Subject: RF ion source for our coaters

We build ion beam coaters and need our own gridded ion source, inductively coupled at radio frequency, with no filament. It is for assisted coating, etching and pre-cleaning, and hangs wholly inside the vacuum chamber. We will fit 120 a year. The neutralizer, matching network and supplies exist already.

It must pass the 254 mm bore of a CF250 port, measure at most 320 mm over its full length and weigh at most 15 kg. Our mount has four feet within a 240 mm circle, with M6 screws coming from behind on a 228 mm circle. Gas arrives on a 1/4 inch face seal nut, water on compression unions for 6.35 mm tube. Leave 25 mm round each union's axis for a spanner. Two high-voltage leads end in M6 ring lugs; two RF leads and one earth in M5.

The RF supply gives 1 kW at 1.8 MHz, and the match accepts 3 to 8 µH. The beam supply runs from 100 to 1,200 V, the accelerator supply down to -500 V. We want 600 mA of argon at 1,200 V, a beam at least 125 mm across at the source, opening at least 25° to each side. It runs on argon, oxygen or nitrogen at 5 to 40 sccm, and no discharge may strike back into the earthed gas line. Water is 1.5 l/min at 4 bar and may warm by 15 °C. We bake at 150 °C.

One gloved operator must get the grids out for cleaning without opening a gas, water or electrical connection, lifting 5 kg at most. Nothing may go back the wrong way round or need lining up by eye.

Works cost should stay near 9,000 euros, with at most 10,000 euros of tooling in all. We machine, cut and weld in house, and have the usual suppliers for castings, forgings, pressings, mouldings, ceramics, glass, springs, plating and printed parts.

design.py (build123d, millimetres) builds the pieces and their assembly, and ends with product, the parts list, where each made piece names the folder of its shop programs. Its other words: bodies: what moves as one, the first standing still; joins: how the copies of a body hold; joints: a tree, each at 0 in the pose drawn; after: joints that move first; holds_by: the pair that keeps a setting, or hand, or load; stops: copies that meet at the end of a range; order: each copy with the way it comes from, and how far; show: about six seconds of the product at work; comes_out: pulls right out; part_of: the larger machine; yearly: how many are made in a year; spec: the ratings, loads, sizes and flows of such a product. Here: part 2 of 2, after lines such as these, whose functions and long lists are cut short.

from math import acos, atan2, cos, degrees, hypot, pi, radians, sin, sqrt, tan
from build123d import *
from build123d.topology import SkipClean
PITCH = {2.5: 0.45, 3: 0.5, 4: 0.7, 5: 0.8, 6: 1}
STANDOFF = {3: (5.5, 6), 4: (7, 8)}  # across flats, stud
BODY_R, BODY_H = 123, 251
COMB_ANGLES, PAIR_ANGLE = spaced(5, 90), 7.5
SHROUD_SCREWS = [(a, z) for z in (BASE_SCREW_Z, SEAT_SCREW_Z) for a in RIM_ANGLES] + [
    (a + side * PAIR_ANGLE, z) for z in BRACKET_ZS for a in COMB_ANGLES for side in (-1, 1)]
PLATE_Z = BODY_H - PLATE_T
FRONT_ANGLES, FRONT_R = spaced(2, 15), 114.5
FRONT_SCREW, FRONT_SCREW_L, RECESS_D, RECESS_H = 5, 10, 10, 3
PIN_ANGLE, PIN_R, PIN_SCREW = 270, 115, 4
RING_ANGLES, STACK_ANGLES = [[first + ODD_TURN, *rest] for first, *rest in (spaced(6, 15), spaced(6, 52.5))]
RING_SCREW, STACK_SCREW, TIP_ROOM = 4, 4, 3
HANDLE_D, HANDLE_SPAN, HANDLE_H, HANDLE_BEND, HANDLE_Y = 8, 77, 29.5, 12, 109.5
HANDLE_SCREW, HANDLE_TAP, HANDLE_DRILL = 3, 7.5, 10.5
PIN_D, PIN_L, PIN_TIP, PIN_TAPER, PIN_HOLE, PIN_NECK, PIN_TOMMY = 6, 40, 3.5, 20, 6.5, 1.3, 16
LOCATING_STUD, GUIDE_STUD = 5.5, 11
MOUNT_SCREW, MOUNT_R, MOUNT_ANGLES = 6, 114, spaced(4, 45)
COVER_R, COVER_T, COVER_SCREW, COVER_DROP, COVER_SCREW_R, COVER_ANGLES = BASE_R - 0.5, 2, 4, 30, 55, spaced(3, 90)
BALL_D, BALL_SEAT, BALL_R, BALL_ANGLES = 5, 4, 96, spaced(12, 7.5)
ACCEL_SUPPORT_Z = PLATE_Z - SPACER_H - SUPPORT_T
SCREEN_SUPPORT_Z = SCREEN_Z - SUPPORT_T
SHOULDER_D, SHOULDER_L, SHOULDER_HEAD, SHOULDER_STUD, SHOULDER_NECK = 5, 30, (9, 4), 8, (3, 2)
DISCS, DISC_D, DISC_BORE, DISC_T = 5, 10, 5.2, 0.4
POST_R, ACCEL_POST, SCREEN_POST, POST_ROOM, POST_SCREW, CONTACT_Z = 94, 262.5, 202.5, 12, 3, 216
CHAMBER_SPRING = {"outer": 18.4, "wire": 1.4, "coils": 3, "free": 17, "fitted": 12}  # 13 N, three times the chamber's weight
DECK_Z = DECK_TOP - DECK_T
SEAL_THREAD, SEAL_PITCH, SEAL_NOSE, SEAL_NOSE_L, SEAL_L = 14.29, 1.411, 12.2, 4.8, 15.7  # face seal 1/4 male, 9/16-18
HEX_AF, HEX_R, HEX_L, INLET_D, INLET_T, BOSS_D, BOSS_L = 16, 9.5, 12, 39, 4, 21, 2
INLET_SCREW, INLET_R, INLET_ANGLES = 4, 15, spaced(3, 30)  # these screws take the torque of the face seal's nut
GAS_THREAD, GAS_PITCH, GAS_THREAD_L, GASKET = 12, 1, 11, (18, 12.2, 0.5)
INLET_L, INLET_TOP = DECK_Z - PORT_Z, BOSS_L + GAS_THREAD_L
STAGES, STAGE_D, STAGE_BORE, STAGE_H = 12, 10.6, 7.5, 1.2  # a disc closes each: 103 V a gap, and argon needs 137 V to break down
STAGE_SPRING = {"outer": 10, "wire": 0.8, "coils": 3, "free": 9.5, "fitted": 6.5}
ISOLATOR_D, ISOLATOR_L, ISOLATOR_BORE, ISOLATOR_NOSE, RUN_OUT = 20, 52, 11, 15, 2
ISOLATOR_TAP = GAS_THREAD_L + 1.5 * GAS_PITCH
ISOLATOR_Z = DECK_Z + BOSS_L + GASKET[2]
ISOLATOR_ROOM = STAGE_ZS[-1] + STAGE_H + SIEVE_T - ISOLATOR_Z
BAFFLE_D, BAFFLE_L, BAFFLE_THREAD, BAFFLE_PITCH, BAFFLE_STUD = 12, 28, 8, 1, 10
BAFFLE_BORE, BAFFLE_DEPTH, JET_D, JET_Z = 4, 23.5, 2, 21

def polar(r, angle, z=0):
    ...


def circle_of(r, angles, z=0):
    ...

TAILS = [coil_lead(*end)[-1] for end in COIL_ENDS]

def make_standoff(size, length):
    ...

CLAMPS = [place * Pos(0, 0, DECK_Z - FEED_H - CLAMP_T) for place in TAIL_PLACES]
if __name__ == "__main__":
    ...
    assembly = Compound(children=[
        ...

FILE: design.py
        polar(POST_R, SCREEN_POST, SCREEN_SUPPORT_Z) * make_standoff(POST_SCREW, SCREEN_SUPPORT_Z - CONTACT_Z),  # Screen post-1
    ])

STEEL, ALUMINA, MACHINABLE = "stainless steel 304L", "ceramic Al2O3", "ceramic machinable"
SPRING = "nickel alloy 625"


def made(name, material, finish="stainless", **more):
    return {name: {"folder": name.lower().replace(" ", "_"), "material": material, "finish": finish, **more}}


def bought(name, size, **more):
    return {name: {"bought": size, "material": "stainless steel 316", "finish": "stainless", **more}}


def thread(male, d, pitch, z0, z1):
    return {"male": male, "d": d, "pitch": pitch, "from": [0, 0, z0], "to": [0, 0, z1]}


def standoff_piece(name, size, length, grams):
    flats, stud = STANDOFF[size]
    return bought(name, f"male-female hexagon standoff M{size} x {length:g} + {stud}, {flats} across flats, stainless", grams=grams,
                  threads=[thread(True, size, PITCH[size], 0, stud), thread(False, size, PITCH[size], -length, stud - length)])


def spring_piece(name, sizes, grams):
    size = "compression spring {wire} x {outer} x {free} free, {coils} active coils, closed and ground, nickel alloy X-750".format(**sizes)
    return bought(name, size, material=SPRING, grams=grams)


def copies(name, last, first=1):
    return [f"{name}-{i}" for i in range(first, last + 1)]


def put(names, way, travel):
    return {"put": [names] if isinstance(names, str) else names, "from": [round(v, 4) for v in way], "travel": travel}


def outward(angle):
    return cos(radians(angle)), sin(radians(angle)), 0


ABOVE, BELOW = (0, 0, 1), (0, 0, -1)
COMBS, STACK = len(COMB_ANGLES), len(STACK_ANGLES)
FRONT_STEPS = [  # the stack is built face down; its balls line up the grids, but nothing yet places the spacers and the accelerator support
    {"put": ["Front plate-1"]},
    put(copies("Handle", 2), ABOVE, 20), put([*copies("Handle screw", 2), *copies("Guide pin", 2), "Locating pin-1"], BELOW, 20),
    put("Aperture ring-1", ABOVE, 50), put(copies("Ring screw", len(RING_ANGLES)), ABOVE, 25),
    put(copies("Stack spacer", STACK), BELOW, 20), put("Accelerator support-1", BELOW, 45), put("Grid key-1", BELOW, 20), put("Accelerator grid-1", BELOW, 65),
    put(copies("Ball", len(BALL_ANGLES)), BELOW, 20), put("Screen grid-1", BELOW, 65), put("Screen support-1", BELOW, 35),
    put(copies("Stack bush", STACK), BELOW, 40), put(copies("Sputter cup", STACK), BELOW, 20),
    *[put(copies("Stack disc spring", (i + 1) * STACK, i * STACK + 1), BELOW, 15) for i in range(DISCS)],
    put(copies("Stack screw", STACK), BELOW, 45), put(["Accelerator post-1", "Screen post-1"], BELOW, 30)]
COIL_STEPS = [{"put": ["RF coil-1"]}, *[put(f"Coil comb-{i + 1}", outward(a), 30) for i, a in enumerate(COMB_ANGLES)]]
SEAT_STEPS = [{"put": ["Seat ring-1"]}, put("Thermocouple-1", BELOW, 15), put("Thermocouple screw-1", BELOW, 15)]
ISOLATOR_STEPS = [  # filled mouth up, and closed by the inlet
    {"put": ["Isolator body-1"]}, put("Gas baffle-1", ABOVE, 15),
    *[put(name, BELOW, 45) for i in range(STAGES, 0, -1)
      for name in (f"Isolator {'orifice' if i % 2 else 'screen'}-{(i + 1) // 2}", f"Isolator spacer-{i}")],
    put("Isolator spring-1", BELOW, 25), put("Isolator gasket-1", BELOW, 10), put("Gas inlet-1", BELOW, 20)]
UNDO, LIFT = 360 * 10, 160

product = {
    "name": "RF inductively coupled ion source, 14 cm",
    "yearly": 120,
    "part_of": "ion beam coater",
    "pieces": {
        **made("Shroud", STEEL), **made("Base ring", STEEL), **made("Seat ring", STEEL), **made("Deck", STEEL), **made("Back cover", STEEL),
        **made("Front plate", STEEL), **made("Aperture ring", STEEL), **made("Handle", STEEL, "polished stainless"),
        **made("Locating pin", STEEL, threads=[thread(True, PIN_SCREW, PITCH[PIN_SCREW], PIN_NECK, LOCATING_STUD)]),
        **made("Guide pin", STEEL, threads=[thread(True, HANDLE_SCREW, PITCH[HANDLE_SCREW], PIN_NECK, GUIDE_STUD)]),
        **made("Accelerator grid", "molybdenum", "molybdenum"), **made("Screen grid", "molybdenum", "molybdenum"),
        **made("Accelerator support", STEEL), **made("Screen support", STEEL), **made("Sputter cup", STEEL),
        **made("Stack bush", ALUMINA, "white"), **made("Stack spacer", ALUMINA, "white"),
        **made("Deck bush", ALUMINA, "white"), **made("Deck collar", ALUMINA, "white"),
        **made("Discharge chamber", "quartz glass", "clear"),
        **made("RF coil", "copper OFHC", "black"), **made("RF clamp", "copper OFHC", "copper"),
        **made("Coil comb", MACHINABLE, "white"), **made("Comb bracket", STEEL), **made("Frame post", STEEL), **made("Rod stay", STEEL),
        **made("Terminal rod", STEEL), **made("Rod sleeve", ALUMINA, "white"), **made("Contact tab", SPRING, flexible=True),
        **made("Gas inlet", "stainless steel 316L", threads=[thread(True, GAS_THREAD, GAS_PITCH, BOSS_L, INLET_TOP),
                                                             thread(True, SEAL_THREAD, SEAL_PITCH, SEAL_NOSE_L - INLET_L, SEAL_L - INLET_L)]),
        **made("Isolator body", MACHINABLE, "white", threads=[thread(False, GAS_THREAD, GAS_PITCH, RUN_OUT, ISOLATOR_TAP),
                                                              thread(False, BAFFLE_THREAD, BAFFLE_PITCH, ISOLATOR_ROOM, ISOLATOR_L - RUN_OUT)]),
        **made("Gas baffle", MACHINABLE, "white", threads=[thread(True, BAFFLE_THREAD, BAFFLE_PITCH, -BAFFLE_STUD, 0)]),
        **made("Isolator spacer", ALUMINA, "white"), **made("Isolator screen", "stainless steel 316L"), **made("Isolator orifice", "stainless steel 316L"),
        **spring_piece("Chamber spring", CHAMBER_SPRING, 3.4), **spring_piece("Isolator spring", STAGE_SPRING, 0.6),
        **bought("Isolator gasket", "flat sealing ring 12.2 x 18 x 0.5, graphite foil", material="graphite", finish="dark grey", grams=0.1),
        **bought("Ball", "alumina ball 5, grade 10", material=ALUMINA, finish="white", grams=0.26),
        **bought("Thermocouple", "type K thermocouple, ring lug 4.3 x 9 x 1, mineral-insulated lead 1.5 in a steel sheath", grams=0.4),  # the lug alone
        **standoff_piece("Accelerator post", POST_SCREW, ACCEL_SUPPORT_Z - CONTACT_Z, 4),
        **standoff_piece("Screen post", POST_SCREW, SCREEN_SUPPORT_Z - CONTACT_Z, 2), **standoff_piece("Cover standoff", COVER_SCREW, COVER_DROP, 10),
        **bought("Stack screw", "shoulder screw 5 x 30, M4, stainless", finish="silver", grams=7,
                 threads=[thread(True, STACK_SCREW, PITCH[STACK_SCREW], -SHOULDER_NECK[1], -SHOULDER_STUD)]),
        **bought("Stack disc spring", "disc spring DIN 2093 B, 10 x 5.2 x 0.4, 209 N, nickel alloy 718", material=SPRING, grams=0.19, flexible=True),
        **bought("Front screw", "ISO7380 M5x10", finish="silver"),  # plated against galling
        **bought("Grid key", "ISO7380 M3x6"), **bought("Thermocouple screw", "ISO4762 M4x8"),
        **bought("Shroud screw", "ISO10642 M2.5x8"), **bought("Ring screw", "ISO10642 M4x16"), **bought("Handle screw", "ISO10642 M3x12"),
        **bought("Deck screw", "ISO4762 M4x20"), **bought("Stay screw", "ISO4762 M4x20"), **bought("Cover screw", "ISO4762 M4x8"),
        **bought("Comb screw", "ISO4762 M4x12"), **bought("Comb washer", "ISO7089 M4"), **bought("Comb wave washer", "DIN137 M4"),
        **bought("Pinch screw", "ISO4762 M4x12"), **bought("Lug screw", "ISO4762 M5x10"), **bought("Earth screw", "ISO4762 M5x8"),
        **bought("Lug washer", "ISO7089 M5"), **bought("Lug wave washer", "DIN137 M5"),
        **bought("Terminal washer", "ISO7089 M6"), **bought("Terminal wave washer", "DIN137 M6"), **bought("Terminal nut", "ISO4032 M6"),
        **bought("Tab screw", "ISO4762 M3x6"), **bought("Inlet screw", "ISO4762 M4x10")},
    "bodies": {"frame": ["Shroud-1"], "front": [name for step in FRONT_STEPS for name in step["put"]],
               "right screw": ["Front screw-1"], "left screw": ["Front screw-2"]},
    "joins": [*[[name, "RF coil-1", "clamp"] for name in copies("RF clamp", 2)],
              ["Discharge chamber-1", "Chamber spring-1", "rests"]],
    "joints": [
        *[{"name": f"undo {side}", "type": "screw", "on": "frame", "moves": f"{side} screw", "at": list(place.position), "axis": ABOVE,
           "pitch": PITCH[FRONT_SCREW], "range": [0, UNDO], "comes_out": True}
          for side, place in zip(("right", "left"), circle_of(FRONT_R, FRONT_ANGLES, BODY_H))],
        {"name": "lift", "type": "slide", "on": "frame", "moves": "front", "at": [0, 0, PLATE_Z], "axis": ABOVE, "range": [0, LIFT],
         "comes_out": True, "holds_by": "hand", "after": {"undo right": UNDO, "undo left": UNDO}}],
    "stops": [{"joint": "lift", "at": 0, "between": ["Front plate-1", "Seat ring-1"]}],
    "order": [
        {"put": ["Deck-1"]},
        put(copies("Comb bracket", COMBS), ABOVE, 15), put(copies("Frame post", COMBS), ABOVE, 15), put(copies("Deck screw", COMBS), BELOW, 25),
        {"group": "coil", "steps": COIL_STEPS}, put("@coil", ABOVE, 200),
        put("Rod stay-1", ABOVE, 30), put(copies("Comb bracket", 2 * COMBS, COMBS + 1), ABOVE, 25), put(copies("Stay screw", COMBS), ABOVE, 25),
        *[put([f"{name}-{i + 1}", f"{name}-{i + 1 + COMBS}"], outward(a - 90), 15)
          for name in ("Comb washer", "Comb wave washer", "Comb screw") for i, a in enumerate(COMB_ANGLES)],
        put(copies("Deck bush", 2), ABOVE, 15), put([*copies("Deck bush", 4, 3), *copies("Deck collar", 2)], BELOW, 65), put(copies("RF clamp", 2), BELOW, 50),
        *[put(f"Pinch screw-{i + 1}", (place * Pos(0, 1)).position - place.position, 15) for i, place in enumerate(CLAMPS)],
        put(copies("Lug washer", 3), BELOW, 15), put(copies("Lug wave washer", 3), BELOW, 15), put([*copies("Lug screw", 2), "Earth screw-1"], BELOW, 15),
        put(copies("Terminal rod", 2), ABOVE, 190),
        put(copies("Terminal washer", 2), BELOW, 30), put(copies("Terminal wave washer", 2), BELOW, 30), put(copies("Terminal nut", 2), BELOW, 30),
        put(copies("Terminal washer", 4, 3), BELOW, 30), put(copies("Terminal nut", 4, 3), BELOW, 30),
        put(copies("Rod sleeve", 2), ABOVE, 150), put(copies("Contact tab", 2), ABOVE, 15), put(copies("Tab screw", 2), ABOVE, 15),
        {"group": "isolator", "steps": ISOLATOR_STEPS}, put("@isolator", BELOW, 140), put(copies("Inlet screw", len(INLET_ANGLES)), BELOW, 15),
        put(copies("Cover standoff", len(COVER_ANGLES)), BELOW, 15),
        put("Shroud-1", ABOVE, 230), put("Base ring-1", BELOW, 25), {"group": "seat", "steps": SEAT_STEPS}, put("@seat", ABOVE, 25),
        *[put([f"Shroud screw-{i + 1}" for i, (b, _) in enumerate(SHROUD_SCREWS) if b == a], outward(a), 15) for a in dict(SHROUD_SCREWS)],
        put("Back cover-1", BELOW, 30), put(copies("Cover screw", len(COVER_ANGLES)), BELOW, 25),
        put("Chamber spring-1", ABOVE, 40), put("Discharge chamber-1", ABOVE, 140),
        {"group": "front", "steps": FRONT_STEPS}, put("@front", ABOVE, LIFT), put(copies("Front screw", 2), ABOVE, 20)],
    "show": [{"move": {"undo right": UNDO, "undo left": UNDO}, "seconds": 1.5}, {"move": {"lift": LIFT}, "seconds": 2},
             {"move": {"lift": 0}, "seconds": 1.5}, {"move": {"undo right": 0, "undo left": 0}, "seconds": 1}],
    "spec": {
        "size": [2 * BODY_R, 2 * BODY_R, BODY_H + HANDLE_H + HANDLE_D / 2], "grams": 13300,
        # watts is the RF power; the rack also feeds 1,200 V at 0.6 A to the screen and down to -500 V to the accelerator
        "watts": 1000, "mbar": 0.0007, "bake_c": 150, "bar": 4, "range_c": [15, 350], "meets": ["Ar", "N2", "O2 plasma"],
        "vacuum": ["Gas inlet-1", "RF coil-1"],  # the whole source stands in vacuum; these two part it from gas and water
        "wetted": ["Gas inlet-1", "Isolator gasket-1", "Isolator body-1", "Isolator spring-1", *copies("Isolator spacer", STAGES),
                   *copies("Isolator screen", STAGES // 2), *copies("Isolator orifice", STAGES // 2),
                   "Gas baffle-1", "Discharge chamber-1", "Screen support-1", "Screen grid-1", "Accelerator grid-1"],
        "mates": [["Gas inlet-1", "face seal 1/4 male", [0, 0, DECK_Z - INLET_L], BELOW],
                  *[["RF coil-1", "tube 6.35", list(tail), BELOW] for tail in TAILS], ["Base ring-1", f"PCD {2 * MOUNT_R}"]],
        # at full power the water takes 700 W and the shell sheds 230 W at 220 C; the quartz and the grid stack run over range_c
        "hot": {"Screen grid-1": 490, "Accelerator grid-1": 350, "Discharge chamber-1": 460},
        "loads": [{"on": name, "newtons": 125, "way": ABOVE} for name in copies("Handle", 2)] + [{"in": "RF coil-1", "bar": 4}],
        # from the baffle the gas goes on through the chamber and both grids
        "flows": [{"of": "water", "bar": 4, "in": list(TAILS[0] + (0, 0, 2)), "out": list(TAILS[1] + (0, 0, 2)), "bore": 4},
                  {"of": "argon", "bar": 0.01, "in": [0, 0, DECK_Z - INLET_L + 2], "out": [BAFFLE_D / 2 - 1, 0, ISOLATOR_Z + ISOLATOR_L + JET_Z], "bore": 0.8}]},
}
